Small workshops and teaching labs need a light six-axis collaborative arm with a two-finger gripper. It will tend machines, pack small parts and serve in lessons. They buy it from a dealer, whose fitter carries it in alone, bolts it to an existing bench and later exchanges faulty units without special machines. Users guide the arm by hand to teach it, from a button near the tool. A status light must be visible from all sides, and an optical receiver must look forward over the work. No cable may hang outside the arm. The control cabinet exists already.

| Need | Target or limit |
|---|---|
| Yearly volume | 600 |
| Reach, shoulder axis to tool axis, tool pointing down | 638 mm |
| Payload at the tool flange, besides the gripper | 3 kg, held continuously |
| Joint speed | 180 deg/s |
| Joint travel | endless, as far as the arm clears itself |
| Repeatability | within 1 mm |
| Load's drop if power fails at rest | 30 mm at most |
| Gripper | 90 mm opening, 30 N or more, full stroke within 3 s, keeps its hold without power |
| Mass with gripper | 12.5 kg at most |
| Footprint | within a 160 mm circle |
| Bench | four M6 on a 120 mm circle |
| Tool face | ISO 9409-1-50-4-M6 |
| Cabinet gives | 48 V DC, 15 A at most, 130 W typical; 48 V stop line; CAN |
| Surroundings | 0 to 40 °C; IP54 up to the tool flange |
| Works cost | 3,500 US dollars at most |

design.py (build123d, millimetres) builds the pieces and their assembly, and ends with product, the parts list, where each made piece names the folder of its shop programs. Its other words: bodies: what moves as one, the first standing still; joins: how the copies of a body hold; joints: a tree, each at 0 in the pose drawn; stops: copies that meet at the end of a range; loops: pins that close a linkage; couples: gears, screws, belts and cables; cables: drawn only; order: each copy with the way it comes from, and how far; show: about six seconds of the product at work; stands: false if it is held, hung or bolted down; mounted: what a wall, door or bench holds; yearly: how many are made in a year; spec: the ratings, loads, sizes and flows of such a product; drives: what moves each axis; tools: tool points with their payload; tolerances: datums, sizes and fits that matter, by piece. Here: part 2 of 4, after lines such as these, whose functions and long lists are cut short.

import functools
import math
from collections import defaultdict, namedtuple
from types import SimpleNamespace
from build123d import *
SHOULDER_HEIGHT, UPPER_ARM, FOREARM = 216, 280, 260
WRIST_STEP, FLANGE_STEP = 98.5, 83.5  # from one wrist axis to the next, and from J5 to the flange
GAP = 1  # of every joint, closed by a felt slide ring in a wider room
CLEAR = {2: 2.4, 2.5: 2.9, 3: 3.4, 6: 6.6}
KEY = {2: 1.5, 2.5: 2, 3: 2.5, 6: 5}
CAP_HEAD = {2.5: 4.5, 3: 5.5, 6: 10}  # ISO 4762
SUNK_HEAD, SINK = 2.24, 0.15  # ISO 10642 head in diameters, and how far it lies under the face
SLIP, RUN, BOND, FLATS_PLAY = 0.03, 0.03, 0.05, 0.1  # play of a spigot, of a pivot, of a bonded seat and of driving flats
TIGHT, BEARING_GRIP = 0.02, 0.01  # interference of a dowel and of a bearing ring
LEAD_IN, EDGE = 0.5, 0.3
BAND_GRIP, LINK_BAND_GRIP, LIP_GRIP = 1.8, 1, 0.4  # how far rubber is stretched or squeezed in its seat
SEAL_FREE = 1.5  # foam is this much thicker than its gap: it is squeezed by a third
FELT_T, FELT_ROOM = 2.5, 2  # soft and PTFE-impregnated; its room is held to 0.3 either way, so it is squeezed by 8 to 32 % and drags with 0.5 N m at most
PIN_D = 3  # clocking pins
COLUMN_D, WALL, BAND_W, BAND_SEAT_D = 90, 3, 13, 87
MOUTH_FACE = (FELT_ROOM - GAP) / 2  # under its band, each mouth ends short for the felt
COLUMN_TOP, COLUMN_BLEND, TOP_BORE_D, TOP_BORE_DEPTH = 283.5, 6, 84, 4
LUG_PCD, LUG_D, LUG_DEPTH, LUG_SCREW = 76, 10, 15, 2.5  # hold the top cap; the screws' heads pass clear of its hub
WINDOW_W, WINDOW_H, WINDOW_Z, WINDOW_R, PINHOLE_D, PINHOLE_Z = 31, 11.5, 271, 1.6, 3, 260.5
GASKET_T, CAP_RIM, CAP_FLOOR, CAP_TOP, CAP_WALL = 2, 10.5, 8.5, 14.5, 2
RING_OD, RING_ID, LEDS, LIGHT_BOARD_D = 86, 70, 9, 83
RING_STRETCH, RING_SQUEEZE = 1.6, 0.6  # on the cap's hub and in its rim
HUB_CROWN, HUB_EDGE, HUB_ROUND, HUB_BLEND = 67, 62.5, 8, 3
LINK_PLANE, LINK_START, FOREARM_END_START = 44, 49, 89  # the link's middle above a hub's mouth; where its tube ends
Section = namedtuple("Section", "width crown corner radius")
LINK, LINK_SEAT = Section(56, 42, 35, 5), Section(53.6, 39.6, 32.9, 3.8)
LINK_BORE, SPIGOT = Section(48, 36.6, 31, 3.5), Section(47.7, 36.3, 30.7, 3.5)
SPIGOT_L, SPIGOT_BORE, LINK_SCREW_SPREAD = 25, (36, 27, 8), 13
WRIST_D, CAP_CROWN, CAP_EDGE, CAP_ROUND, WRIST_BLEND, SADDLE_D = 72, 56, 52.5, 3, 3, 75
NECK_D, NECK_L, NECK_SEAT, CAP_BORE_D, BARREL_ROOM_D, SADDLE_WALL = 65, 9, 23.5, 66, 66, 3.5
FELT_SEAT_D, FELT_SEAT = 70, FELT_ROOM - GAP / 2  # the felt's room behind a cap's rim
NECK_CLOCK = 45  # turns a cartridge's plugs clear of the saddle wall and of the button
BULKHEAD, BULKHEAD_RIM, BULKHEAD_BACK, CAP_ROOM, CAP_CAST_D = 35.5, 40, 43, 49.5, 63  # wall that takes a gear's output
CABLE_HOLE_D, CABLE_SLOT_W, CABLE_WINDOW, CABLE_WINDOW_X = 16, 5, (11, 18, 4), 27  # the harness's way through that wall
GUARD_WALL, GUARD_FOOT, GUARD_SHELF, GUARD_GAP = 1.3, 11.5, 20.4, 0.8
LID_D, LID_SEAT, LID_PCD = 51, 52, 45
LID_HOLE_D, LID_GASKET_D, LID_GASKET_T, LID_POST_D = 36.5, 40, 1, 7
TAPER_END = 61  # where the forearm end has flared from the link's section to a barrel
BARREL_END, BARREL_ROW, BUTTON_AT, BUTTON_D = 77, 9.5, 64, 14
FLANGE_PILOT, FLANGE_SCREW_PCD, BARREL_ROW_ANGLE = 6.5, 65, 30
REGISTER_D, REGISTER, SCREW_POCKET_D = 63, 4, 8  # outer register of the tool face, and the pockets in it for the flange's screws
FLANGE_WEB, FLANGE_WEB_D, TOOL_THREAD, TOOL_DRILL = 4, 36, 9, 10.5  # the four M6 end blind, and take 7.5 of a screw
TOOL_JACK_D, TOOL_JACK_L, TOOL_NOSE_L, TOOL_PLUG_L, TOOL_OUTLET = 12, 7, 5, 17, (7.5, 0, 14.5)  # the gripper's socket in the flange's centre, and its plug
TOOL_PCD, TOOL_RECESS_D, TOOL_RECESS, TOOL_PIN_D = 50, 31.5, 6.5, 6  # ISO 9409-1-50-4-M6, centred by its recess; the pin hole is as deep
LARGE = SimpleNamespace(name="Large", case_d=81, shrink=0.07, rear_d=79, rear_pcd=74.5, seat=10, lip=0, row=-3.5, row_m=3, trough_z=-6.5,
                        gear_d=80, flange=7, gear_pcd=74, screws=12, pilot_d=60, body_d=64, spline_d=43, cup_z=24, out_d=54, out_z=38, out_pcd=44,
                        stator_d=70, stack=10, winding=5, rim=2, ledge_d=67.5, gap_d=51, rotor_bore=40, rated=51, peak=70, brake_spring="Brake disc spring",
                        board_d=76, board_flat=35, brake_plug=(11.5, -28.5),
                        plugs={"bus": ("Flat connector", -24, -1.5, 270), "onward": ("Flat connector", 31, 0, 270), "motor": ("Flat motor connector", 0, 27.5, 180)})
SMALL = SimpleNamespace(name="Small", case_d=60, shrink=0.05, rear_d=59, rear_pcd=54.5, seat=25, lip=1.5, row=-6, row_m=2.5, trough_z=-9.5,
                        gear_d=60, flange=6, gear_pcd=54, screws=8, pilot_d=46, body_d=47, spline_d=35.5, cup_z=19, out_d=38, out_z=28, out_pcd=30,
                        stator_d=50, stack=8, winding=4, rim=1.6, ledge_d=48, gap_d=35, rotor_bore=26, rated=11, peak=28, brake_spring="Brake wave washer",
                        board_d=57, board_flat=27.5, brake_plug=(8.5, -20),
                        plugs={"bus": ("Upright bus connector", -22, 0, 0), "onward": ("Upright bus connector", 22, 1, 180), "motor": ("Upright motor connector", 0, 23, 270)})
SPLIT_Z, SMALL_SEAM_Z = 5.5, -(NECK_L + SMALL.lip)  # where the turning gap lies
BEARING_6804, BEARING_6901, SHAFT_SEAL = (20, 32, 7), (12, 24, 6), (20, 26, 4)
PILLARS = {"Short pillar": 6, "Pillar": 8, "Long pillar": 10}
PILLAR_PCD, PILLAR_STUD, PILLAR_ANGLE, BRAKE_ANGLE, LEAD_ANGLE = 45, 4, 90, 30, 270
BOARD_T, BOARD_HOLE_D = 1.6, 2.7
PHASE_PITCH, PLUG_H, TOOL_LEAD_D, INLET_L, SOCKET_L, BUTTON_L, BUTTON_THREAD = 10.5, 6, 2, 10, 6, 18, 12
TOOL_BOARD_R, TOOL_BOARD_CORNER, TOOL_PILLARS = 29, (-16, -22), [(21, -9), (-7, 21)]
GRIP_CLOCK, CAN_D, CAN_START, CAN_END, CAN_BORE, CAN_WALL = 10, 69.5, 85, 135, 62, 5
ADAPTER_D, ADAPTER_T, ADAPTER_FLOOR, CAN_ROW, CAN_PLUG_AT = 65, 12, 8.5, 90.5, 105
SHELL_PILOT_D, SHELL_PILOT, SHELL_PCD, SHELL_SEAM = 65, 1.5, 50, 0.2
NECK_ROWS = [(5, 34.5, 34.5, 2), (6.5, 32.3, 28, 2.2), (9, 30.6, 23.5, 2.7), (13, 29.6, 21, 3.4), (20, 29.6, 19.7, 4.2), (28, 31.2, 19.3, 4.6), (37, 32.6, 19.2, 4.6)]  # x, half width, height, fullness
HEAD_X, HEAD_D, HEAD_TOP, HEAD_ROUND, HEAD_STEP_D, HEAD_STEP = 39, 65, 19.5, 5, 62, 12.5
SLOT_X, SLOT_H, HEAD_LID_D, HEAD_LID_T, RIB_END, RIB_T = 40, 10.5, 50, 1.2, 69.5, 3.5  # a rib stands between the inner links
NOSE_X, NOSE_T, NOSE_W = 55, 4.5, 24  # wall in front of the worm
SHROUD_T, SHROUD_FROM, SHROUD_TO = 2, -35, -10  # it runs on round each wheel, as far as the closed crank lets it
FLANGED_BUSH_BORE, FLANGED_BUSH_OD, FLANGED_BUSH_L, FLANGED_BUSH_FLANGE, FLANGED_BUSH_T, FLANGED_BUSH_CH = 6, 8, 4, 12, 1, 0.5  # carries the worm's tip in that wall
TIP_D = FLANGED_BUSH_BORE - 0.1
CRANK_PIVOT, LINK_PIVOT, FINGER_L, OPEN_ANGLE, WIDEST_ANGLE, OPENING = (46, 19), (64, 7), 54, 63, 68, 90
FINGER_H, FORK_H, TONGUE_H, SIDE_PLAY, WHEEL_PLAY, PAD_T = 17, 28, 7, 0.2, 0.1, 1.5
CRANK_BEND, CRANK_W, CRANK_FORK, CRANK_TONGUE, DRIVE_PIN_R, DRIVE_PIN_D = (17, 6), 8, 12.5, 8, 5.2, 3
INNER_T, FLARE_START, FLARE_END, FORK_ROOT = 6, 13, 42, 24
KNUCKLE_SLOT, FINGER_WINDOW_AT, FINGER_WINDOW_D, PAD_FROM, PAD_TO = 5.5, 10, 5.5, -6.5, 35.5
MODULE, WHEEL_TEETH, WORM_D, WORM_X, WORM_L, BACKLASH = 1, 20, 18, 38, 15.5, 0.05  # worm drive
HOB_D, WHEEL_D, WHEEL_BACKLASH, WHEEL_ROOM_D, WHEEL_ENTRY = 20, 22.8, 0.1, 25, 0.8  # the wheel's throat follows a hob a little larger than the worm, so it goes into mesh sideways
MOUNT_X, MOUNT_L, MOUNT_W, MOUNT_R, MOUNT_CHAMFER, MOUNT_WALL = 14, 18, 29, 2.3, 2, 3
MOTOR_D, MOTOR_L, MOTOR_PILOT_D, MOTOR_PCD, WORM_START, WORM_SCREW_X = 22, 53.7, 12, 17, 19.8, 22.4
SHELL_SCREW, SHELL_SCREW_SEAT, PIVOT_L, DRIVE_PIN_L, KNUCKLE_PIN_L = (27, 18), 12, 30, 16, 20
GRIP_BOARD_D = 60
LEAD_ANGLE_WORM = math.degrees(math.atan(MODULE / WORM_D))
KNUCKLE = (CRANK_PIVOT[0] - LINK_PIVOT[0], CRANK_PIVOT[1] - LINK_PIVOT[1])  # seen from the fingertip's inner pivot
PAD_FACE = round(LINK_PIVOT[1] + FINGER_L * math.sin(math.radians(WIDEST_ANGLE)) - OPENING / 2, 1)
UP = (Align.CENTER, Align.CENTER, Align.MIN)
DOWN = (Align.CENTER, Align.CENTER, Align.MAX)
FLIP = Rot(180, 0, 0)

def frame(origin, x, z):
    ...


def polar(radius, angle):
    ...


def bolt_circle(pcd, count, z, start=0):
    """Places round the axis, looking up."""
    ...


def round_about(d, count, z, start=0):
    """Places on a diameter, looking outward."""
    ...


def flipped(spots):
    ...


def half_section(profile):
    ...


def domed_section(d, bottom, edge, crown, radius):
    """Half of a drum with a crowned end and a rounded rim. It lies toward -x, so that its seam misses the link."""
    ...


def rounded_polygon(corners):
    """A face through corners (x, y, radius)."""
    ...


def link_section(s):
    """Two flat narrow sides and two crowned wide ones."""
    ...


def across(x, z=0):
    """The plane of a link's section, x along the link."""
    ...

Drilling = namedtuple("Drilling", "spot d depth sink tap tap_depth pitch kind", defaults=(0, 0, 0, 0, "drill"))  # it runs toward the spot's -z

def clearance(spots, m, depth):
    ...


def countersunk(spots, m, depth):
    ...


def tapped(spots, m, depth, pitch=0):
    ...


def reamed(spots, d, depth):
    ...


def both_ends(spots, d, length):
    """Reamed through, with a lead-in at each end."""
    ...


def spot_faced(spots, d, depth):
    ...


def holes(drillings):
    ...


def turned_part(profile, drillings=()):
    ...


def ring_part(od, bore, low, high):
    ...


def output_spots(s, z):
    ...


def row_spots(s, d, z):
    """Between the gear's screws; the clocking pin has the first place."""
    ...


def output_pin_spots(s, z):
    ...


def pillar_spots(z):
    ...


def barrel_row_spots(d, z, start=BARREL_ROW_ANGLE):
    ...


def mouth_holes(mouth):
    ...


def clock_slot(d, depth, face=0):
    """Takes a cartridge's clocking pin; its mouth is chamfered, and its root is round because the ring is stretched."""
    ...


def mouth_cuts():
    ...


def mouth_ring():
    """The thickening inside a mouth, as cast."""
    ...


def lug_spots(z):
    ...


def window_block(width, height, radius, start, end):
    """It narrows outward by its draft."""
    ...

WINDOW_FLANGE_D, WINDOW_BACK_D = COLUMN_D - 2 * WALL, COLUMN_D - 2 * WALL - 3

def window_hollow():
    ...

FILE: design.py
def make_window():
    """Smoked pane before the light board's receiver; its flange lies against the column's wall."""
    with BuildPart() as pane:
        add(window_block(WINDOW_W, WINDOW_H, WINDOW_R, 34, 46))
        add(ring_part(COLUMN_D, WINDOW_FLANGE_D - 1, -10, 10), mode=Mode.INTERSECT)
        with BuildPart():
            add(window_block(WINDOW_W + 4, WINDOW_H + 3, WINDOW_R + 1, 34, 46))
            add(ring_part(WINDOW_FLANGE_D, WINDOW_BACK_D, -10, 10), mode=Mode.INTERSECT)
        add(window_hollow(), mode=Mode.SUBTRACT)
    return pane.part


def led_spots(z):
    return bolt_circle(LUG_PCD, LEDS, z, 110)


def make_top_cap():
    """z = 0 is the column's top face. Its screws and the holes for the light lie under the ring."""
    board, under = BOARD_T - TOP_BORE_DEPTH, CAP_FLOOR - CAP_WALL
    sink, throat = SUNK_HEAD * LUG_SCREW + 2 * SINK, CLEAR[LUG_SCREW] + 0.3
    with BuildPart() as cap:
        revolve(half_section([(0, CAP_TOP + 1), (RING_ID / 2, CAP_TOP + 0.8), (RING_ID - 0.4, CAP_TOP), (RING_ID - 0.1, CAP_FLOOR), (RING_OD + 0.1, CAP_FLOOR), (RING_OD + 0.2, CAP_RIM),
                              (COLUMN_D - 0.3, CAP_RIM, 0.6), (COLUMN_D, GASKET_T), (TOP_BORE_D + 0.6, GASKET_T), (TOP_BORE_D + 0.4, under), (RING_ID - 4, under),
                              (RING_ID - 4.4, CAP_TOP - CAP_WALL), (0, CAP_TOP + 1 - CAP_WALL)]), Axis.Z)
        with Locations(*lug_spots(board)):
            Cone(3.6, 3.8, under - board, align=UP)
        with Locations(*bolt_circle(TOP_BORE_D - 1, 3, GASKET_T + 0.5, 90)):
            Box(3, 2, under - GASKET_T - 0.5, align=UP)
        with Locations(*led_spots(under)):
            Cylinder(2, CAP_WALL, align=UP, mode=Mode.SUBTRACT)
        for spot in lug_spots(0):
            add(spot * turned_part([(0, CAP_FLOOR), (sink, CAP_FLOOR), (throat, CAP_FLOOR - (sink - throat) / 2), (CLEAR[LUG_SCREW], board), (0, board)]), mode=Mode.SUBTRACT)
    return cap.part


LIGHT_RING = [(RING_OD + RING_SQUEEZE, CAP_FLOOR), (RING_OD + RING_SQUEEZE, CAP_RIM - 0.2), (RING_ID + 1, CAP_TOP), (RING_ID - RING_STRETCH, CAP_TOP), (RING_ID - RING_STRETCH, CAP_TOP - 3), (RING_OD - 7, CAP_FLOOR)]


def make_light_ring():
    """Soft and translucent: it seals the cap's screws and lamps, and is lifted out to reach them."""
    with BuildPart() as ring:
        revolve(half_section(LIGHT_RING), Axis.Z)
    return ring.part


def make_light_board():
    with BuildPart() as board:
        with BuildSketch():
            Circle(LIGHT_BOARD_D / 2)
            with Locations(*lug_spots(0)):
                Circle(BOARD_HOLE_D / 2, mode=Mode.SUBTRACT)
        extrude(amount=BOARD_T)
    return board.part


BAND_BORE = [(BAND_SEAT_D - BAND_GRIP, BAND_W), (BAND_SEAT_D - BAND_GRIP, MOUTH_FACE + 1), (BAND_SEAT_D + 0.6, MOUTH_FACE)]  # it stands clear of the felt


def make_joint_band():
    with BuildPart() as band:
        revolve(half_section([*BAND_BORE, (BAND_SEAT_D + 0.6, -0.3), (COLUMN_D, -0.3), (COLUMN_D, BAND_W)]), Axis.Z)
    return band.part


def make_base_band():
    """Grips the base, runs free over the shoulder's screws, and seals above them with a greased lip."""
    top = -BAND_W - GAP + 0.3
    with BuildPart() as band:
        revolve(half_section([*BAND_BORE, (BAND_SEAT_D + 0.6, top + 2), (BAND_SEAT_D - LIP_GRIP, top + 0.6), (BAND_SEAT_D - LIP_GRIP, top),
                              (COLUMN_D, top), (COLUMN_D, BAND_W)]), Axis.Z)
    return band.part


FLAT_RINGS = {"Large slide ring": (BAND_SEAT_D - 0.2, LARGE.case_d + 0.6, FELT_T), "Small slide ring": (FELT_SEAT_D - 0.4, NECK_D + 0.2, FELT_T),
              "Cap gasket": (COLUMN_D - 0.4, TOP_BORE_D - 0.2, SEAL_FREE * GASKET_T), "Lid gasket": (LID_GASKET_D - 0.3, LID_HOLE_D - 2, SEAL_FREE * LID_GASKET_T)}


def make_flat_ring(od, bore, thickness):
    with BuildPart() as ring:
        with BuildSketch():
            Circle(od / 2)
            Circle(bore / 2, mode=Mode.SUBTRACT)
        extrude(amount=thickness)
    return ring.part


# ================================================================ Links
HUB_MOUTH = Rot(0, 0, 180)
HUB_SPIGOT, FOREARM_SPIGOT = Location(across(LINK_START, LINK_PLANE)), Location(across(FOREARM_END_START))


def link_screw_spots(width):
    """At a tube's end, which lies at z = 0."""
    return [frame((side * width / 2, y, BAND_W / 2), (0, 0, 1), (side, 0, 0)) for side in (1, -1) for y in (LINK_SCREW_SPREAD / 2, -LINK_SCREW_SPREAD / 2)]


def spigot_holes(place):
    return tapped([place * spot for spot in link_screw_spots(SPIGOT.width)], 3, 8)


def spigot_bore():
    with BuildSketch() as bore:
        RectangleRounded(*SPIGOT_BORE)
    return bore.sketch


@functools.cache
def spigot():
    with BuildPart() as tenon:
        extrude(link_section(SPIGOT), SPIGOT_L)
        chamfer(tenon.faces().sort_by(Axis.Z)[-1].edges(), LEAD_IN)
    return tenon.part


@functools.cache
def hub_skin():
    with BuildPart() as skin:
        revolve(domed_section(COLUMN_D, 0, HUB_EDGE, HUB_CROWN, HUB_ROUND), Axis.Z)
        extrude(across(0, LINK_PLANE) * link_section(LINK), LINK_START + SPIGOT_L)
        fillet(skin.edges(Select.NEW), HUB_BLEND)
        split(bisect_by=across(LINK_START), keep=Keep.BOTTOM)
    return skin.part


@functools.cache
def hub_room():
    with BuildPart() as room:
        revolve(domed_section(COLUMN_D - 2 * WALL, -10, HUB_EDGE - WALL, HUB_CROWN - WALL, HUB_ROUND - WALL + 1), Axis.Z)
        add(mouth_ring(), mode=Mode.SUBTRACT)
        with BuildSketch(across(0, LINK_PLANE - 1)):
            RectangleRounded(LINK.width - 9, LINK.crown - 11, 8)
        extrude(amount=LINK_START - 5)
        extrude(across(0, LINK_PLANE) * spigot_bore(), LINK_START + SPIGOT_L + 10)
    return room.part


def hub_holes():
    return mouth_holes(HUB_MOUTH) + spigot_holes(HUB_SPIGOT)


def make_arm_hub():
    with BuildPart() as hub:
        add(hub_skin())
        add(HUB_SPIGOT * spigot())
        add(hub_room(), mode=Mode.SUBTRACT)
        add(HUB_MOUTH * mouth_cuts(), mode=Mode.SUBTRACT)
        add(holes(hub_holes()), mode=Mode.SUBTRACT)
    return hub.part


UPPER_TUBE_L, FOREARM_TUBE_L = UPPER_ARM - 2 * LINK_START, FOREARM - LINK_START - FOREARM_END_START


def tube_ends(length):
    return [Location(), Pos(0, 0, length) * FLIP]


def link_tube_holes(length):
    return countersunk([end * spot for end in tube_ends(length) for spot in link_screw_spots(LINK_SEAT.width)], 3, 4)


def make_link_tube(length):
    with BuildPart() as tube:
        extrude(link_section(LINK_SEAT), length)
        extrude(Plane.XY.offset(BAND_W) * link_section(LINK), length - 2 * BAND_W)
        extrude(link_section(LINK_BORE), length, mode=Mode.SUBTRACT)
        add(holes(link_tube_holes(length)), mode=Mode.SUBTRACT)
    return tube.part


def make_link_band():
    with BuildPart() as band:
        extrude(link_section(LINK), BAND_W)
        extrude(link_section(Section(*(size - LINK_BAND_GRIP for size in LINK_SEAT[:3]), LINK_SEAT.radius)), BAND_W, mode=Mode.SUBTRACT)
    return band.part


# ================================================================ Wrist: the axes cross at the origin, the cap stands along +z, the barrel runs along +x
ALONG_X = Location(across(0))
CAP_OUTPUT = Pos(0, 0, -SMALL_SEAM_Z)  # the next cartridge
OUTPUT_SEAT = SMALL.out_z - SMALL_SEAM_Z
NECK_MOUTH = frame((WRIST_STEP + NECK_L, 0, 0), (0, 0, -1), (-1, 0, 0)) * Rot(0, 0, NECK_CLOCK)
NECK_ROW = -SMALL.row - SMALL.lip


def lid_spots(z):
    return bolt_circle(LID_PCD, 3, z, 180)


def cap_with(barrel_length):
    with BuildPart() as skin:
        revolve(domed_section(WRIST_D, -50, CAP_EDGE, CAP_CROWN, CAP_ROUND), Axis.Z)
        with Locations(ALONG_X * Rot(0, 0, 90)):
            Cylinder(WRIST_D / 2 - 0.1, barrel_length, align=UP)
        fillet(skin.edges().filter_by(lambda e: e.geom_type not in (GeomType.LINE, GeomType.CIRCLE)), WRIST_BLEND)
    return skin.part


def saddle():
    """Room for the next barrel to turn in."""
    return turned_part([(0, -52), (SADDLE_D, -52), (SADDLE_D, GAP / 2), (0, GAP / 2)])


def cap_room(barrel):
    """The cap's two rooms, the barrel's room behind its saddle wall, and the harness window between them"""
    with BuildPart() as room:
        add(ALONG_X * turned_part(barrel))
        with Locations((0, 0, 13)):
            Cylinder(SADDLE_D / 2 + SADDLE_WALL, 60, align=DOWN, mode=Mode.SUBTRACT)
        revolve(half_section([(0, -10), (CAP_CAST_D, -10), (CAP_CAST_D, BULKHEAD - 1, 2), (0, BULKHEAD - 1)]), Axis.Z)
        revolve(half_section([(0, BULKHEAD_BACK + 1), (SMALL.out_d + 2, BULKHEAD_BACK + 1), (SMALL.out_d + 8, BULKHEAD_RIM), (CAP_CAST_D + 2, BULKHEAD_RIM, 2), (CAP_CAST_D + 2, CAP_ROOM, 2),
                              (LID_HOLE_D - 2, CAP_ROOM), (LID_HOLE_D - 2, CAP_CROWN + 10), (0, CAP_CROWN + 10)]), Axis.Z)
        with Locations(*lid_spots(BULKHEAD_RIM)):  # the lid's screws end blind
            Cylinder(LID_POST_D / 2, CAP_ROOM - BULKHEAD_RIM, align=UP, mode=Mode.SUBTRACT)
        with BuildSketch(Plane.XY.offset(BULKHEAD - 4)):  # the plug goes through the centre, and its lead through the slot into the window
            Circle(CABLE_HOLE_D / 2)
            Rectangle(CABLE_WINDOW_X, CABLE_SLOT_W, align=(Align.MIN, Align.CENTER))
            with Locations((CABLE_WINDOW_X, 0)):
                RectangleRounded(*CABLE_WINDOW)
        extrude(amount=BULKHEAD_BACK - BULKHEAD + 6)
    return room.part


CAP_BORE = [(0, -1), (FELT_SEAT_D, -1), (FELT_SEAT_D, FELT_SEAT), (CAP_BORE_D, FELT_SEAT, EDGE), (CAP_BORE_D, BULKHEAD),
            (SMALL.out_d, BULKHEAD, LEAD_IN), (SMALL.out_d, OUTPUT_SEAT), (0, OUTPUT_SEAT)]
LID_GASKET_Z = LID_SEAT - LID_GASKET_T
LID_BORE = [(0, BULKHEAD_BACK), (LID_HOLE_D, BULKHEAD_BACK), (LID_HOLE_D, LID_GASKET_Z), (LID_GASKET_D, LID_GASKET_Z), (LID_GASKET_D, LID_SEAT), (LID_D, LID_SEAT), (LID_D, CAP_CROWN + 1), (0, CAP_CROWN + 1)]


def cap_holes():
    wall = BULKHEAD_BACK - OUTPUT_SEAT
    return clearance(output_spots(SMALL, BULKHEAD_BACK), 3, wall + 0.5) + both_ends(output_pin_spots(SMALL, BULKHEAD_BACK), PIN_D + RUN, wall) + tapped(lid_spots(LID_SEAT), 2, 5)


def neck_spots():
    return row_spots(SMALL, NECK_D, NECK_ROW)


@functools.cache
def wrist_room():
    seat, end = WRIST_STEP + NECK_L - NECK_SEAT, WRIST_STEP + NECK_L + 10
    return cap_room([(0, 22), (BARREL_ROOM_D, 22), (BARREL_ROOM_D, seat - 4), (SMALL.case_d - 3, seat + 1), (SMALL.case_d - 3, end), (0, end)])


def neck_holes():
    return countersunk([NECK_MOUTH * spot for spot in neck_spots()], 2.5, 3.5)


def make_wrist_housing():
    with BuildPart() as housing:
        add(cap_with(WRIST_STEP - GAP / 2))
        add(NECK_MOUTH * turned_part([(0, 0), (NECK_D, 0, EDGE), (NECK_D, NECK_L + GAP), (0, NECK_L + GAP)]))
        add([saddle(), wrist_room()], mode=Mode.SUBTRACT)
        for bore in (CAP_BORE, LID_BORE):
            revolve(half_section(bore), Axis.Z, mode=Mode.SUBTRACT)
        add(NECK_MOUTH * turned_part([(0, -1), (SMALL.case_d + 2 * EDGE + 2, -1), (SMALL.case_d, EDGE), (SMALL.case_d, NECK_SEAT + 2), (0, NECK_SEAT + 2)]), mode=Mode.SUBTRACT)
        add(NECK_MOUTH * clock_slot(SMALL.case_d, NECK_ROW), mode=Mode.SUBTRACT)
        add(holes(cap_holes() + neck_holes()), mode=Mode.SUBTRACT)
    return housing.part


def round_wire(d, corners):
    """A circle with a corner for each of another outline's, so that a loft between them runs straight."""
    angles = sorted(math.degrees(math.atan2(v.Y, v.X)) for v in corners)
    return Wire([Edge.make_three_point_arc(*[polar(d / 2, t) for t in (a, (a + b) / 2, b)]) for a, b in zip(angles, angles[1:] + [angles[0] + 360])])


def flare(d, start, section, end):
    """From a barrel to a link's section."""
    return Solid.make_loft([across(start) * round_wire(d, section.vertices()), across(end) * section.wire()], ruled=True)


@functools.cache
def forearm_end_skin():
    with BuildPart() as skin:
        add(cap_with(TAPER_END))
        add(flare(WRIST_D - 0.6, TAPER_END, link_section(LINK), FOREARM_END_START))
    return skin.part


@functools.cache
def forearm_end_room():
    with BuildPart() as room:
        add(cap_room([(0, 22), (BARREL_ROOM_D, 22), (BARREL_ROOM_D, TAPER_END - 2), (0, TAPER_END - 2)]))
        add(flare(BARREL_ROOM_D - 0.6, TAPER_END - 2, link_section(Section(48, 35, 28, 5)), FOREARM_END_START - 4))
        extrude(across(TAPER_END) * spigot_bore(), FOREARM_END_START + SPIGOT_L + 10 - TAPER_END)
    return room.part

def make_forearm_end():
    with BuildPart() as end:
        add(forearm_end_skin())
        add(FOREARM_SPIGOT * spigot())
        add([saddle(), forearm_end_room()], mode=Mode.SUBTRACT)
        for bore in (CAP_BORE, LID_BORE):
            revolve(half_section(bore), Axis.Z, mode=Mode.SUBTRACT)
        add(holes(cap_holes() + spigot_holes(FOREARM_SPIGOT)), mode=Mode.SUBTRACT)
    return end.part


def guard_inside():
    """From its skirt up to its lip; every wall has a degree of draft."""
    skirt, sleeve, lip = CAP_BORE_D - 2 * (BOND + GUARD_WALL), SMALL.body_d + 2 * GUARD_GAP, SMALL.out_d + 2 * GUARD_GAP
    return [(skirt, GUARD_FOOT), (skirt - 0.3, GUARD_SHELF, LEAD_IN), (sleeve + 0.5, GUARD_SHELF, LEAD_IN), (sleeve, BULKHEAD - GUARD_WALL, EDGE), (lip, BULKHEAD - GUARD_WALL), (lip, BULKHEAD)]


def make_harness_guard():
    """Stands in a cap, over the turning gear housing and its screw heads: the harness lies outside it."""
    skirt, sleeve, shelf = CAP_BORE_D - 2 * BOND, SMALL.body_d + 2 * (GUARD_GAP + GUARD_WALL), GUARD_SHELF + GUARD_WALL
    with BuildPart() as guard:
        revolve(half_section([*guard_inside(), (sleeve, BULKHEAD, 1), (sleeve + 0.5, shelf, 1), (skirt - 0.3, shelf, 1), (skirt, GUARD_FOOT)]), Axis.Z)
    return guard.part


LID_SCREW_Z = LID_SEAT + 2.1


def make_wrist_lid():
    edge = CAP_CROWN - (CAP_CROWN - CAP_EDGE) * (LID_D / WRIST_D) ** 2
    with BuildPart() as lid:
        with BuildSketch(Plane.XZ):
            with BuildLine():
                TangentArc((0, CAP_CROWN), (LID_D / 2 - 0.15, edge), tangent=(1, 0))
                Polyline((LID_D / 2 - 0.15, edge), (LID_D / 2 - 0.1, LID_SEAT), (LID_HOLE_D / 2 - 3, LID_SEAT), (LID_HOLE_D / 2 - 4, LID_SEAT + 1), (0, CAP_CROWN - 2.3), (0, CAP_CROWN))
            make_face()
        revolve(axis=Axis.Z)
        for spot in lid_spots(LID_SCREW_Z):
            add(spot * turned_part([(0, 2), (4.6, 2), (4.5, 0), (2.4, -1.05), (2.4, -3), (0, -3)]), mode=Mode.SUBTRACT)
    return lid.part


# The last barrel, the flange and the gripper's round pieces: z runs out from the J5 axis.
BARREL_MOUTH = Pos(0, 0, -NECK_L) * Rot(0, 0, NECK_CLOCK)
BUTTON_SPOT = round_about(WRIST_D - 3, 1, BUTTON_AT, 180)[0]
TOOL_SOCKET_SPOT = round_about(WRIST_D - 1.5, 1, BUTTON_AT, 270)[0]
TOOL_BARREL = [(SMALL.case_d, -NECK_L, EDGE), (NECK_D, -NECK_L, EDGE), (NECK_D, GAP / 2), (WRIST_D, GAP / 2, EDGE), (WRIST_D, BARREL_END, EDGE), (SMALL.case_d, BARREL_END, EDGE)]
BARREL_RELIEF = (67, 18, 54)  # diameter, start and end


def flange_screw_spots(z):
    return bolt_circle(FLANGE_SCREW_PCD, 6, z, 30)  # clear of the button


def tool_barrel_holes():
    return (countersunk(barrel_row_spots(WRIST_D, BARREL_ROW), 2.5, 6.5) + tapped(flange_screw_spots(BARREL_END), 2.5, 6)
            + spot_faced([BUTTON_SPOT * Pos(0, 0, 1.5)], BUTTON_D + 0.5, 1.5) + tapped([BUTTON_SPOT], 12, 7, 0.75)
            + spot_faced([TOOL_SOCKET_SPOT * Pos(0, 0, 0.75)], 12, 0.75) + tapped([TOOL_SOCKET_SPOT], 8, 7, 0.5))


def make_tool_barrel():
    with BuildPart() as barrel:
        revolve(half_section(TOOL_BARREL), Axis.Z)
        add(ring_part(BARREL_RELIEF[0], SMALL.case_d - 1, *BARREL_RELIEF[1:]), mode=Mode.SUBTRACT)
        add(BARREL_MOUTH * clock_slot(SMALL.case_d, NECK_ROW), mode=Mode.SUBTRACT)
        add(holes(tool_barrel_holes()), mode=Mode.SUBTRACT)
    return barrel.part


FLANGE_BACK, WEB_BACK = BARREL_END - FLANGE_PILOT, FLANGE_STEP - TOOL_RECESS - FLANGE_WEB
REGISTER_FOOT = FLANGE_STEP - REGISTER
TOOL_FLANGE = [(TOOL_JACK_D, WEB_BACK, LEAD_IN), (FLANGE_WEB_D, WEB_BACK), (FLANGE_WEB_D, FLANGE_BACK, LEAD_IN), (SMALL.case_d - SLIP, FLANGE_BACK, LEAD_IN), (SMALL.case_d - SLIP, BARREL_END), (WRIST_D, BARREL_END), (WRIST_D, REGISTER_FOOT, EDGE), (REGISTER_D, REGISTER_FOOT), (REGISTER_D, FLANGE_STEP, EDGE),
               (TOOL_RECESS_D, FLANGE_STEP, LEAD_IN), (TOOL_RECESS_D, FLANGE_STEP - TOOL_RECESS), (TOOL_JACK_D, FLANGE_STEP - TOOL_RECESS)]


def tool_spots(z):
    return bolt_circle(TOOL_PCD, 4, z, 45)


def tool_pillar_spots(z):
    return flipped([Pos(x, y, z) for x, y in TOOL_PILLARS])


def tool_flange_holes():
    blind = [hole._replace(depth=TOOL_DRILL) for hole in tapped(tool_spots(FLANGE_STEP), 6, TOOL_THREAD)]
    return (spot_faced(flange_screw_spots(FLANGE_STEP), SCREW_POCKET_D, REGISTER)
            + countersunk(flange_screw_spots(REGISTER_FOOT), 2.5, REGISTER_FOOT - BARREL_END + 0.2) + blind
            + reamed(bolt_circle(TOOL_PCD, 1, FLANGE_STEP), TOOL_PIN_D, TOOL_RECESS) + tapped(tool_pillar_spots(FLANGE_BACK), 2.5, 6))


def make_tool_flange():
    with BuildPart() as flange:
        revolve(half_section(TOOL_FLANGE), Axis.Z)
        add(holes(tool_flange_holes()), mode=Mode.SUBTRACT)
    return flange.part


def make_tool_board():
    """Seen from the joint."""
    with BuildPart() as board:
        with BuildSketch():
            Circle(TOOL_BOARD_R)
            with Locations((TOOL_BOARD_CORNER[0], -TOOL_BOARD_CORNER[1])):
                Rectangle(60, 60, align=(Align.MIN, Align.MAX), mode=Mode.INTERSECT)
            with Locations(*[(x, -y) for x, y in TOOL_PILLARS]):
                Circle(BOARD_HOLE_D / 2, mode=Mode.SUBTRACT)
        extrude(amount=BOARD_T)
    return board.part


# ================================================================ Gripper
ADAPTER_TOP = FLANGE_STEP + ADAPTER_T
ADAPTER = [(24, FLANGE_STEP - 3), (TOOL_RECESS_D - SLIP, FLANGE_STEP - 3, LEAD_IN), (TOOL_RECESS_D - SLIP, FLANGE_STEP), (ADAPTER_D - SLIP, FLANGE_STEP, EDGE), (ADAPTER_D - SLIP, ADAPTER_TOP, 0.2),
           (35, ADAPTER_TOP, LEAD_IN), (35, ADAPTER_TOP - 6), (24, ADAPTER_TOP - 6)]
ADAPTER_SEAT = FLANGE_STEP + ADAPTER_FLOOR
CAN_RIM = CAN_END - SHELL_SEAM
CAN = [(ADAPTER_D, CAN_START, LEAD_IN), (CAN_D, CAN_START, EDGE), (CAN_D, CAN_RIM, EDGE), (SHELL_PILOT_D, CAN_RIM), (SHELL_PILOT_D, CAN_END - SHELL_PILOT), (MOTOR_D + 2, CAN_END - SHELL_PILOT),
       (MOTOR_D + 2, CAN_END - SHELL_PILOT - CAN_WALL), (CAN_BORE, CAN_END - SHELL_PILOT - CAN_WALL), (CAN_BORE, ADAPTER_TOP), (ADAPTER_D, ADAPTER_TOP)]
CAN_FLOOR = CAN_END - SHELL_PILOT - CAN_WALL
CAN_PLUG_SPOT = round_about(CAN_D - 1.5, 1, CAN_PLUG_AT, 180)[0]
CAN_FROM_HEAD = frame((-CAN_END, 0, 0), (0, 1, 0), (1, 0, 0))


def adapter_holes():
    return (spot_faced(tool_spots(ADAPTER_TOP), 11, ADAPTER_TOP - ADAPTER_SEAT) + clearance(tool_spots(ADAPTER_SEAT), 6, ADAPTER_FLOOR + 0.5)
            + reamed(flipped(bolt_circle(TOOL_PCD, 1, FLANGE_STEP)), TOOL_PIN_D - TIGHT, 4) + tapped(round_about(ADAPTER_D, 4, CAN_ROW, 90 - GRIP_CLOCK), 2.5, 7))


def make_gripper_adapter():
    with BuildPart() as adapter:
        revolve(half_section(ADAPTER), Axis.Z)
        add(holes(adapter_holes()), mode=Mode.SUBTRACT)
    return adapter.part


def shell_screw_spots(z):
    return flipped(bolt_circle(SHELL_PCD, 4, z, 45))


def can_holes():
    return (countersunk(round_about(CAN_D, 4, CAN_ROW), 2.5, 3.5) + clearance(shell_screw_spots(CAN_FLOOR), 3, CAN_WALL + 0.5) + tapped(pillar_spots(CAN_FLOOR), 2.5, 6)
            + spot_faced([CAN_PLUG_SPOT * Pos(0, 0, 0.75)], 13, 0.75) + tapped([CAN_PLUG_SPOT], 8, 4.5, 0.5))


def make_gripper_can():
    with BuildPart() as can:
        revolve(half_section(CAN), Axis.Z)
        add(holes(can_holes()), mode=Mode.SUBTRACT)
    return can.part


def make_gripper_board():
    """A ring round the gear motor, seen from the flange"""
    with BuildPart() as board:
        with BuildSketch():
            Circle(GRIP_BOARD_D / 2)
            Circle(MOTOR_D / 2 + 1, mode=Mode.SUBTRACT)
            with PolarLocations(PILLAR_PCD / 2, 3, -PILLAR_ANGLE):
                Circle(BOARD_HOLE_D / 2, mode=Mode.SUBTRACT)
        extrude(amount=BOARD_T)
    return board.part


def neck_section(x, half, high, fullness):
    """The upper half of a rounded section of the gripper's neck."""
    turns = [math.pi * k / 16 for k in range(17)]
    reach = [(abs(math.cos(t)) ** fullness + math.sin(t) ** fullness) ** (-1 / fullness) for t in turns]
    with BuildSketch(across(x)) as section:
        with BuildLine():
            Spline(*[(half * r * math.cos(t), high * r * math.sin(t)) for t, r in zip(turns, reach)], tangents=((0, 1), (0, -1)))
            Line((-half, 0), (half, 0))
        make_face()
    return section.sketch


def both_sides(point, z):
    return [Pos(point[0], side * point[1], z) for side in (1, -1)]


PIVOT_FACE = FINGER_H / 2 + SIDE_PLAY


@functools.cache
def shell_skin():
    """One half of the gripper's body, parted at z = 0; the other is the same piece turned over."""
    with BuildPart() as skin:
        loft([neck_section(*row) for row in NECK_ROWS])
        with BuildPart():
            add(ALONG_X * turned_part([(0, -SHELL_PILOT), (SHELL_PILOT_D - 0.5, -SHELL_PILOT), (SHELL_PILOT_D - 0.5, 0), (CAN_D + 0.1, 0, EDGE), (CAN_D + 0.1, NECK_ROWS[0][0]), (0, NECK_ROWS[0][0])]))
            split(bisect_by=Plane.XY)
        with BuildPart() as head:
            with Locations((HEAD_X, 0, 0)):
                Cylinder(HEAD_D / 2, HEAD_TOP, align=UP)
            fillet(head.edges().sort_by(Axis.Z)[-1], HEAD_ROUND)
        with BuildSketch(Plane.XY.offset(HEAD_TOP + 2)):  # a pocket under the lid keeps the wall even
            with Locations((HEAD_X + 9, 0)):
                RectangleRounded(22, 28, 9)
        extrude(amount=-7.5, taper=3, mode=Mode.SUBTRACT)
    return skin.part


@functools.cache
def shell_room():
    """The slot for the fingers, the ways for wheels, worm and motor, and two pockets in the neck."""
    with BuildPart() as room:
        with BuildSketch():
            with Locations((SLOT_X, 0)):
                Rectangle(40, 80, align=(Align.MIN, Align.CENTER))
            with Locations((MOUNT_X + MOUNT_L + 3, 0)):
                Rectangle(10, 28, align=(Align.MIN, Align.CENTER))
            with Locations((NOSE_X + NOSE_T / 2, 0)):
                RectangleRounded(NOSE_T, NOSE_W, 2, mode=Mode.SUBTRACT)
            with Locations(*both_sides(CRANK_PIVOT, 0)):
                Circle(WHEEL_ROOM_D / 2)
            for side in (1, -1):
                with BuildLine(mode=Mode.PRIVATE):
                    shroud = CenterArc((CRANK_PIVOT[0], side * CRANK_PIVOT[1]), (WHEEL_ROOM_D + SHROUD_T) / 2, side * SHROUD_FROM, side * (SHROUD_TO - SHROUD_FROM))
                SlotArc(shroud, SHROUD_T, mode=Mode.SUBTRACT)
            with Locations(((NOSE_X + RIB_END) / 2, 0)):
                SlotOverall(RIB_END - NOSE_X, RIB_T, mode=Mode.SUBTRACT)
        extrude(amount=SLOT_H)
        with BuildSketch():
            with Locations((SLOT_X, 0)):
                Rectangle(40, 80, align=(Align.MIN, Align.CENTER))
            with Locations((HEAD_X, 0)):
                Circle(HEAD_STEP_D / 2, mode=Mode.SUBTRACT)
        extrude(amount=HEAD_STEP)
        add(ALONG_X * turned_part([(0, -5), (MOTOR_D + 2, -5), (MOTOR_D + 2, MOUNT_X + 4), (20, MOUNT_X + 4), (20, SLOT_X), (0, SLOT_X)]))
        with BuildSketch():
            with Locations(*both_sides((13, 21), 0)):
                RectangleRounded(14, 7, 3)
        extrude(amount=10, taper=3)
        for pivot, radius in ((CRANK_PIVOT, 5.5), (LINK_PIVOT, 4.2)):
            with Locations(*both_sides(pivot, PIVOT_FACE)):
                Cylinder(radius, SLOT_H + 1 - PIVOT_FACE, align=UP, mode=Mode.SUBTRACT)
    return room.part


def shell_holes():
    x, y = SHELL_SCREW
    rear = [CAN_FROM_HEAD * spot for spot in shell_screw_spots(CAN_END - SHELL_PILOT)[:2]]
    depth = PIVOT_L / 2 - PIVOT_FACE + 0.2
    notches = [Pos(HEAD_X, 0, 0) * spot for spot in bolt_circle(HEAD_LID_D - 1, 2, HEAD_TOP, -45)]  # to lift the lid
    return (spot_faced(notches, 6, HEAD_LID_T) + spot_faced([Pos(x, y, HEAD_TOP - HEAD_LID_T)], 6, HEAD_TOP - HEAD_LID_T - SHELL_SCREW_SEAT) + clearance([Pos(x, y, 0) * FLIP], 3, SHELL_SCREW_SEAT + 0.5) + tapped([Pos(x, -y, 0) * FLIP], 3, 9)
            + reamed(flipped(both_sides(CRANK_PIVOT, PIVOT_FACE)), 4, depth) + reamed(flipped(both_sides(LINK_PIVOT, PIVOT_FACE)), 3, depth) + tapped(rear, 3, 6))


def make_gripper_shell():
    with BuildPart() as shell:
        add(shell_skin())
        add(shell_room(), mode=Mode.SUBTRACT)
        with BuildSketch():
            with Locations((MOUNT_X + MOUNT_L / 2, 0)):
                RectangleRounded(MOUNT_L + 0.1, MOUNT_W + 0.1, MOUNT_R)
        extrude(amount=MOUNT_W / 2 + 0.05, mode=Mode.SUBTRACT)
        with BuildSketch():  # half of the seat for the worm's bush, round at its end
            with Locations((WORM_END - NOSE_T, 0)):
                SlotCenterToCenter(2 * NOSE_T, FLANGED_BUSH_OD)
            split(bisect_by=Plane.XZ)
        revolve(axis=Axis.X, mode=Mode.SUBTRACT)
        with Locations((HEAD_X, 0, HEAD_TOP - HEAD_LID_T)):
            Cylinder(HEAD_LID_D / 2, 6, align=UP, mode=Mode.SUBTRACT)
        add(holes(shell_holes()), mode=Mode.SUBTRACT)
    return shell.part


def make_head_lid():
    with BuildPart() as lid:
        Cylinder(HEAD_LID_D / 2 - 0.3, HEAD_LID_T, align=UP)
    return lid.part


MOUNT_BEARING, MOUNT_SEAT_D = MOUNT_L - BEARING_6901[2], BEARING_6901[1] - BEARING_GRIP
MOUNT_BORE = [(0, -1), (MOTOR_PILOT_D + SLIP, -1), (MOTOR_PILOT_D + SLIP, MOUNT_WALL), (MOTOR_D, MOUNT_WALL), (MOTOR_D, MOUNT_BEARING), (MOUNT_SEAT_D, MOUNT_BEARING), (MOUNT_SEAT_D, MOUNT_L - EDGE), (MOUNT_SEAT_D + 2 * EDGE, MOUNT_L), (0, MOUNT_L)]


def motor_mount_holes():
    return clearance(bolt_circle(MOTOR_PCD, 2, MOUNT_WALL), 2.5, MOUNT_WALL + 0.5) + [Drilling(frame((0, MOUNT_W / 2, WORM_SCREW_X - MOUNT_X), (1, 0, 0), (0, 1, 0)), 4, 4)]


def make_motor_mount():
    """Holds the gear motor and the worm's bearing in line."""
    with BuildPart() as mount:
        Box(MOUNT_W, MOUNT_W, MOUNT_L, align=UP)
        chamfer(mount.edges().filter_by(Axis.Y), MOUNT_CHAMFER)
        revolve(half_section(MOUNT_BORE), Axis.Z, mode=Mode.SUBTRACT)
        add(holes(motor_mount_holes()), mode=Mode.SUBTRACT)
    return mount.part


WORM_SHOULDER = MOUNT_X + MOUNT_L
WORM_GROOVE = (11.5, MOUNT_X + MOUNT_BEARING - 1.1, 1.1)  # for a snap ring SW 12
WORM_END, WORM_JOURNAL_D = NOSE_X + NOSE_T - 1, BEARING_6901[0] + BEARING_GRIP
WORM_CHAMFER = 2.4  # down to the root, so that the thread's ends are blunt
WORM = [(0, WORM_END), (TIP_D, WORM_END, EDGE), (TIP_D, WORM_X + WORM_L), (WORM_D + 2 * MODULE, WORM_X + WORM_L, WORM_CHAMFER), (WORM_D + 2 * MODULE, WORM_X, WORM_CHAMFER), (14.5, WORM_X),
        (14.5, WORM_SHOULDER), (WORM_JOURNAL_D, WORM_SHOULDER), (WORM_JOURNAL_D, WORM_START, EDGE), (0, WORM_START)]
WORM_LEAD, WORM_DEPTH = math.pi * MODULE, 2.25 * MODULE
WORM_ROOT_W = WORM_LEAD / 2 - 2 * 1.25 * MODULE * math.tan(math.radians(20)) + BACKLASH


def worm_holes():
    return reamed([Pos(0, 0, WORM_START) * FLIP], 4, 7) + tapped(round_about(BEARING_6901[0], 1, WORM_SCREW_X, 90), 3, 5)


def make_worm():
    """One right-hand start."""
    root, mouth = WORM_D / 2 + MODULE - WORM_DEPTH, WORM_ROOT_W / 2 + (WORM_DEPTH + 0.3) * math.tan(math.radians(20))
    with BuildPart() as turn:
        with BuildSketch(Plane.XZ):
            Polygon((root, -WORM_ROOT_W / 2), (root + WORM_DEPTH + 0.3, -mouth), (root + WORM_DEPTH + 0.3, mouth), (root, WORM_ROOT_W / 2), align=None)
        sweep(path=Edge.make_helix(WORM_LEAD, WORM_LEAD, WORM_D / 2), is_frenet=True)
    with BuildPart() as worm:
        revolve(half_section(WORM), Axis.Z)
        for k in range(-4, 3):
            add(Pos(0, 0, CRANK_PIVOT[0] + (k + WORM_PHASE) * WORM_LEAD) * turn.part, mode=Mode.SUBTRACT)
        add(ring_part(14, WORM_GROOVE[0], WORM_GROOVE[1], WORM_GROOVE[1] + WORM_GROOVE[2]), mode=Mode.SUBTRACT)
        add(holes(worm_holes()), mode=Mode.SUBTRACT)
    return worm.part


def make_flanged_bush_bush():
    with BuildPart() as bush:
        with Locations((0, 0, FLANGED_BUSH_T - FLANGED_BUSH_L)):
            Cylinder(FLANGED_BUSH_OD / 2, FLANGED_BUSH_L, align=(Align.CENTER, Align.CENTER, Align.MIN))
        chamfer(bush.edges().filter_by(GeomType.CIRCLE).sort_by(Axis.Z)[0], FLANGED_BUSH_CH, FLANGED_BUSH_CH * math.tan(math.radians(30)), reference=bush.faces().filter_by(GeomType.CYLINDER)[0])
        Cylinder(FLANGED_BUSH_FLANGE / 2, FLANGED_BUSH_T, align=(Align.CENTER, Align.CENTER, Align.MIN))
        Cylinder(FLANGED_BUSH_BORE / 2, 3 * FLANGED_BUSH_L, mode=Mode.SUBTRACT)
        rims = bush.edges().filter_by(GeomType.CIRCLE)
        chamfer(rims.group_by(Axis.Z)[-1].sort_by(SortBy.RADIUS)[0], 0.3 * FLANGED_BUSH_T)
        fillet(rims.group_by(Axis.Z)[-1].sort_by(SortBy.RADIUS)[-1], 0.2 * FLANGED_BUSH_T)
    return bush.part


WHEEL_PIN_ANGLE = 90 / WHEEL_TEETH  # a quarter of a tooth: turned over, the same wheel meshes on the worm's other side
WORM_PHASE = (-90 - OPEN_ANGLE + WHEEL_PIN_ANGLE) * WHEEL_TEETH / -360 % 1


def wheel_holes():
    """The drive pin, pressed in the crank's cheeks, has no play in its reamed hole."""
    return both_ends([Pos(0, 0, TONGUE_H / 2)], 4 + RUN, TONGUE_H) + both_ends(bolt_circle(2 * DRIVE_PIN_R, 1, TONGUE_H / 2, WHEEL_PIN_ANGLE), DRIVE_PIN_D, TONGUE_H)


WHEEL_PITCH_R, THROAT_R = MODULE * WHEEL_TEETH / 2 / math.cos(math.radians(LEAD_ANGLE_WORM)), HOB_D / 2 - MODULE
THROAT_D = 2 * (WHEEL_PITCH_R + MODULE)
THROAT_HALF = math.sqrt(THROAT_R ** 2 - (THROAT_R - (WHEEL_D - THROAT_D) / 2) ** 2)


def throat_rise(z):
    """How much further out the teeth stand at z, where they wrap round the worm."""
    return HOB_D / 2 - math.sqrt((HOB_D / 2) ** 2 - z ** 2)


def tooth_gap(z):
    """The section of one involute gap, turned by the worm's lead angle."""
    pitch, rise, angle = WHEEL_PITCH_R, throat_rise(z), math.radians(20)
    base, root = pitch * math.cos(angle), pitch - 1.25 * MODULE + rise
    middle = 180 / WHEEL_TEETH + math.degrees(z * math.tan(math.radians(LEAD_ANGLE_WORM)) / pitch)
    roll = lambda r: math.tan(math.acos(base / r)) - math.acos(base / r)
    half = lambda r: math.degrees((math.pi * MODULE / 2 + WHEEL_BACKLASH - 2 * rise * math.tan(angle)) / (2 * pitch) - roll(pitch) + roll(r))
    start, end = base + rise, WHEEL_D / 2 + 0.2
    radii = [start + (end - start) * k / 4 for k in range(5)]
    flanks = [[polar(root, middle + side * math.degrees(WORM_ROOT_W / 2 / root)), *[polar(r, middle + side * half(r)) for r in radii]] for side in (1, -1)]
    with BuildSketch(Plane.XY.offset(z)) as gap:
        with BuildLine():
            for flank in flanks:
                Spline(*flank)
            for k in (0, -1):
                Line(flanks[0][k], flanks[1][k])
        make_face()
    return gap.sketch


def make_worm_wheel():
    """Bronze, and throated: its teeth bear along a line across their width, with a mean 410 MPa at the motor's stall (CuSn12 bears 425 for life). Packed with EP grease."""
    face, rim = TONGUE_H / 2, WHEEL_D / 2
    gap = loft([tooth_gap((face + 0.1) * k / 2) for k in range(-2, 3)])
    with BuildPart() as wheel:
        with BuildSketch(Plane.XZ):
            with BuildLine():
                Polyline((rim, THROAT_HALF), (rim, face - EDGE), (rim - EDGE, face), (0, face), (0, -face), (rim - EDGE, -face), (rim, EDGE - face), (rim, -THROAT_HALF))
                ThreePointArc((rim, -THROAT_HALF), (THROAT_D / 2, 0), (rim, THROAT_HALF))
            make_face()
        revolve(axis=Axis.Z)
        with PolarLocations(0, WHEEL_TEETH):
            add(gap, mode=Mode.SUBTRACT)
        add(holes(wheel_holes()), mode=Mode.SUBTRACT)
    return wheel.part


def crank_outline():
    bend, half = CRANK_BEND, CRANK_W / 2
    return rounded_polygon([(-7, -5.5, 5.9), (5, -6, 5.9), (bend[0] + 0.5, bend[1] - half - 0.5, 12), (FINGER_L + 3.6, -half - 0.7, 3.9), (FINGER_L + 4.8, half - 0.7, 3.9), (bend[0] - 0.5, bend[1] + half + 0.5, 14), (-7, 6.5, 5.9)])


def crank_holes():
    top, through = FINGER_H / 2, FINGER_H + 0.5
    return both_ends([Pos(0, 0, top)], 4 + RUN, FINGER_H) + reamed([Pos(DRIVE_PIN_R, 0, top)], DRIVE_PIN_D - TIGHT, through) + reamed([Pos(FINGER_L, 0, TONGUE_H / 2)], 3 + RUN, TONGUE_H + 0.5)


def make_finger_crank():
    with BuildPart() as crank:
        extrude(crank_outline(), FINGER_H / 2, both=True)
        with Locations((CRANK_FORK, 0, 0)):  # fork for the worm wheel
            Box(30, 30, TONGUE_H + WHEEL_PLAY, align=(Align.MAX, Align.CENTER, Align.CENTER), mode=Mode.SUBTRACT)
        with Locations(*[(FINGER_L - CRANK_TONGUE, 0, side * (TONGUE_H + FINGER_H) / 2) for side in (1, -1)]):  # tongue for the fingertip
            Box(20, 30, FINGER_H, align=(Align.MIN, Align.CENTER, Align.CENTER), mode=Mode.SUBTRACT)
        add(holes(crank_holes()), mode=Mode.SUBTRACT)
    return crank.part


def inner_link_outline():
    """Seen from the side: it flares from its root to a fork that spans the fingertip."""
    start, end, root, fork, mouth = -INNER_T / 2, FINGER_L + INNER_T / 2, FINGER_H / 2, FORK_H / 2, FINGER_H / 2 + SIDE_PLAY
    side = [(start, root, 0), (FLARE_START, root, 30), (FLARE_END, fork, 40), (end, fork, 0), (end, mouth, 0), (FORK_ROOT + 15, mouth, 20), (FORK_ROOT, 5, 5)]
    return rounded_polygon([(x, -y, r) for x, y, r in side] + side[::-1])


def inner_link_holes():
    return both_ends([frame((0, FINGER_H / 2, 0), (1, 0, 0), (0, 1, 0))], 3 + RUN, FINGER_H) + reamed([frame((FINGER_L, FORK_H / 2, 0), (1, 0, 0), (0, 1, 0))], 3 - TIGHT, FORK_H + 0.5)


def make_inner_link():
    with BuildPart() as link:
        extrude(inner_link_outline(), INNER_T / 2, both=True)
        with BuildSketch(Plane.XZ):
            with Locations((FINGER_L / 2, 0)):
                SlotCenterToCenter(FINGER_L, INNER_T)
        extrude(amount=FORK_H, both=True, mode=Mode.INTERSECT)
        add(holes(inner_link_holes()), mode=Mode.SUBTRACT)
    return link.part


KNUCKLE_FRAME = Pos(*KNUCKLE) * Rot(0, 0, math.degrees(math.atan2(-KNUCKLE[1], -KNUCKLE[0])))  # x toward the inner pivot


def fingertip_outline():
    face = PAD_T - PAD_FACE
    return rounded_polygon([(-7.5, face, 1), (37, face, 1.5), (37, face + 5.5, 3), (30, 2.5, 4), (8, 2.5, 25), (-19, 19.5, 4.5), (-25, 10, 4.5), (-19, 6.3, 3), (-12.5, 7.5, 6), (-7.5, 3.5, 6)])


def fingertip_holes():
    top, through = FINGER_H / 2, FINGER_H + 0.5
    window = Drilling(KNUCKLE_FRAME * frame((FINGER_WINDOW_AT, 6, 0), (1, 0, 0), (0, 1, 0)), FINGER_WINDOW_D, 11)
    return reamed([Pos(0, 0, top)], 3 + RUN, through) + reamed([Pos(*KNUCKLE, top)], 3 - TIGHT, through) + [window]


def make_fingertip():
    with BuildPart() as tip:
        extrude(fingertip_outline(), FINGER_H / 2, both=True)
        with Locations(KNUCKLE_FRAME * Pos(KNUCKLE_SLOT, 0, 0)):  # fork for the crank's tongue
            Box(20, 20, TONGUE_H + 2 * SIDE_PLAY, align=(Align.MAX, Align.CENTER, Align.CENTER), mode=Mode.SUBTRACT)
        add(holes(fingertip_holes()), mode=Mode.SUBTRACT)
    return tip.part


def make_finger_pad():
    with BuildPart() as pad:
        with BuildSketch():
            RectangleRounded(PAD_TO - PAD_FROM - 1, FINGER_H - 2, 2)
        extrude(amount=PAD_T)
    return pad.part


def make_gear_motor():
    with BuildPart() as motor:
        revolve(half_section([(4.1, 2), (MOTOR_PILOT_D, 2, EDGE), (MOTOR_PILOT_D, 0), (MOTOR_D, 0, EDGE), (MOTOR_D, -MOTOR_L, 1), (0, -MOTOR_L), (0, -6), (4.1, -6)]), Axis.Z)
        add(holes(spot_faced(bolt_circle(MOTOR_PCD, 4, 0), 2.5, 4)), mode=Mode.SUBTRACT)
    return motor.part


def make_gear_motor_shaft():
    with BuildPart() as shaft:
        revolve(half_section([(0, -5.9), (4, -5.9), (4, 12, EDGE), (0, 12)]), Axis.Z)
        with Locations((0, 2.5, 4)):
            Box(4, 2, 8, align=UP, mode=Mode.SUBTRACT)
    return shaft.part


# ================================================================ Standard parts
def with_socket(profile, key, top, depth):
    with BuildPart() as screw:
        revolve(half_section(profile), Axis.Z)
        with BuildSketch(Plane.XY.offset(top)):
            RegularPolygon(key / 2, 6, major_radius=False)
        extrude(amount=-depth, mode=Mode.SUBTRACT)
    return screw.part


def make_cap_screw(m, length):
    return with_socket([(0, -length), (m, -length, 0.12 * m), (m, 0), (CAP_HEAD[m], 0), (CAP_HEAD[m], m, 0.1 * m), (0, m)], KEY[m], m, 0.55 * m)


def make_sunk_screw(m, length):
    return with_socket([(0, -length), (m, -length, 0.1 * m), (m, (1 - SUNK_HEAD) * m / 2), (SUNK_HEAD * m, 0), (0, 0)], KEY[m] * 0.8, 0, 0.44 * m)


def make_set_screw(m, length):
    return with_socket([(0, -length), (m, -length, 0.15 * m), (m, 0), (0, 0)], m / 2, 0, 0.6 * m)


def make_dowel(d, length):
    return turned_part([(0, 0), (d, 0, 0.1 * d), (d, length, 0.1 * d), (0, length)])


def make_diamond_pin():
    """The shank stands on z = 0; the head below it bears on two lands and is free along x."""
    with BuildPart() as pin:
        revolve(half_section([(0, -4), (TOOL_PIN_D - SLIP, -4, 0.6), (TOOL_PIN_D - SLIP, 0), (0, 0)]), Axis.Z)
        with BuildSketch():
            Polygon((2.4, 0), (0, 4.4), (-2.4, 0), (0, -4.4), align=None)
        extrude(amount=-4, mode=Mode.INTERSECT)
        revolve(half_section([(0, 0), (TOOL_PIN_D, 0), (TOOL_PIN_D, 4, 0.6), (0, 4)]), Axis.Z)
    return pin.part


def pillar_thread(height):
    return min(6, height - 1)


def make_pillar(height):
    with BuildPart() as pillar:
        with BuildSketch():
            RegularPolygon(2.5, 6, major_radius=False)
        extrude(amount=height)
        Cylinder(1.25, PILLAR_STUD, align=DOWN)
        with Locations((0, 0, height)):
            Cylinder(1.25, pillar_thread(height), align=DOWN, mode=Mode.SUBTRACT)
    return pillar.part

def make_connector_shell(thread, depth, hexagon, nose, length):
    """A round panel connector, seated on z = 0."""
    with BuildPart() as shell:
        with BuildSketch():
            RegularPolygon(hexagon / 2, 6, major_radius=False)
        extrude(amount=2.5)
        revolve(half_section([(0, -depth), (thread, -depth, EDGE), (thread, 0), (nose, 1), (nose, length, EDGE), (0, length)]), Axis.Z)
        Hole(nose / 2 - 1.2)
    return shell.part


def make_connector_insert(depth, nose, length, pins):
    with BuildPart() as insert:
        with Locations((0, 0, -depth)):
            Cylinder(nose / 2 - 1.2 - BOND / 2, depth + length - 1, align=UP)
        with Locations(*bolt_circle(0.4 * nose, pins, length - 1)):
            Cylinder(0.06 * nose, 3, align=DOWN, mode=Mode.SUBTRACT)
    return insert.part


def make_button_body():
    return turned_part([(0, -BUTTON_L), (10.5, -BUTTON_L), (10.5, -BUTTON_THREAD), (12, -BUTTON_THREAD), (12, 0), (BUTTON_D, 0), (BUTTON_D, 1.5, LEAD_IN), (9.2, 1.5), (9.2, -4), (0, -4)])


def make_button():
    return turned_part([(0, -4), (9, -4), (9, 1.3, EDGE), (0, 1.3)])


# ================================================================ Assembly: where each copy lies, what it moves with, and how it gets there
PLACES, BODIES = defaultdict(list), {"base": []}
ORDER, JOINS, JOINTS, STOPS, COUPLES, LOOPS, DRIVES, CABLES = [], [], [], [], [], [], [], []


def point(place, x=0, y=0, z=0):
    return [round(v, 4) for v in (place * Pos(x, y, z)).position]


def way(place, x=0, y=0, z=1):
    return [round(v, 6) for v in ((place * Pos(x, y, z)).position - place.position).normalized()]


def copy_of(piece, body, place):
    PLACES[piece].append(place)
    name = f"{piece}-{len(PLACES[piece])}"
    BODIES.setdefault(body, []).append(name)
    return name


def join(kind, first, *others):
    JOINS.extend([first, other, kind] for other in others)


class Bench:
    """A group of pieces that is built aside. A piece comes from `travel` along its own z, or along the z of `along`."""

    def __init__(self, name):
        self.name, self.steps = name, []

    def step(self, copies, along, travel):
        approach = {"from": way(along, z=math.copysign(1, travel)), "travel": abs(travel)} if travel else {}
        self.steps.append({"put": copies, **approach})
        return copies

    def put(self, piece, body, place, travel=0, along=None):
        return self.step([copy_of(piece, body, place)], along or place, travel)[0]

    def put_unit(self, parts, place, travel=0):
        return self.step([copy_of(piece, body, place) for piece, body in parts], place, travel)

    def put_all(self, piece, body, spots, travel):
        if all(way(spot) == way(spots[0]) for spot in spots):
            return self.step([copy_of(piece, body, spot) for spot in spots], spots[0], travel)
        return [self.put(piece, body, spot, travel) for spot in spots]

    def sink(self, piece, body, spots, travel=14):
        return self.put_all(piece, body, [spot * Pos(0, 0, -SINK) for spot in spots], travel)

    def stretch(self, piece, body, place):
        """A rubber band is stretched open and let into its seat."""
        # It waits round the link from before the joint is closed, and once stretched it stands up to 0.8 proud
        self.steps.append({"put": [copy_of(piece, body, place)], "in_place": "opened"})
        return self.steps[-1]["put"][0]

    def put_group(self, group, along=None, travel=0):
        ORDER.append({"group": group.name, "steps": group.steps})
        self.step(["@" + group.name], along, travel)


def on(place, spots):
    return [place * spot for spot in spots]


def hinge(name, parent, child, place, **words):
    JOINTS.append({"name": name, "type": "hinge", "on": parent, "moves": child, "at": point(place), "axis": way(place), **words})


def cable(d, body, *stations, finish="black plastic"):
    """Stations are (place, point, heading)."""
    CABLES.append({"d": d, "finish": finish, "through": [[body, point(place, *at), way(place, *heading)] for place, at, heading in stations]})


def bearing(bench, size, inner_body, outer_body, place, travel):
    return bench.put_unit([(f"Bearing {size} inner ring", inner_body), (f"Bearing {size} outer ring", outer_body)], place, travel)


def board_on_pillars(bench, piece, body, place, spots, carrier, pillar="Pillar", connectors=()):
    """The spots and the board's place lie on the carrier's face. Gives the board, and where it lies."""
    bench.put_all(pillar, body, on(carrier, spots), 12)
    place, fitted = place * Pos(0, 0, PILLARS[pillar]), Bench(f"{bench.name} board") if connectors else bench
    board = fitted.put(piece, body, place, 0 if connectors else 30)
    for connector in connectors:
        join("solder", board, fitted.put(connector[0], body, connector_place(place, connector), 5))
    if connectors:
        bench.put_group(fitted, place, 30)
    bench.put_all("Cap screw M2.5x6", body, [carrier * spot * Pos(0, 0, PILLARS[pillar] + BOARD_T) for spot in spots], 22)
    return board, place


def connector_place(board, connector):
    _, x, y, turn = connector
    return board * Pos(x, y, BOARD_T) * Rot(0, 0, turn)


def clocking_pin(bench, s, body, place, z, seat):
    join("press", seat, bench.put("Dowel 3x6", body, place * round_about(s.case_d - 8, 1, z)[0], 8))


def plug(board, at, heading=(0, 0, -1), height=PLUG_H):
    return board, (*at, BOARD_T + height), heading
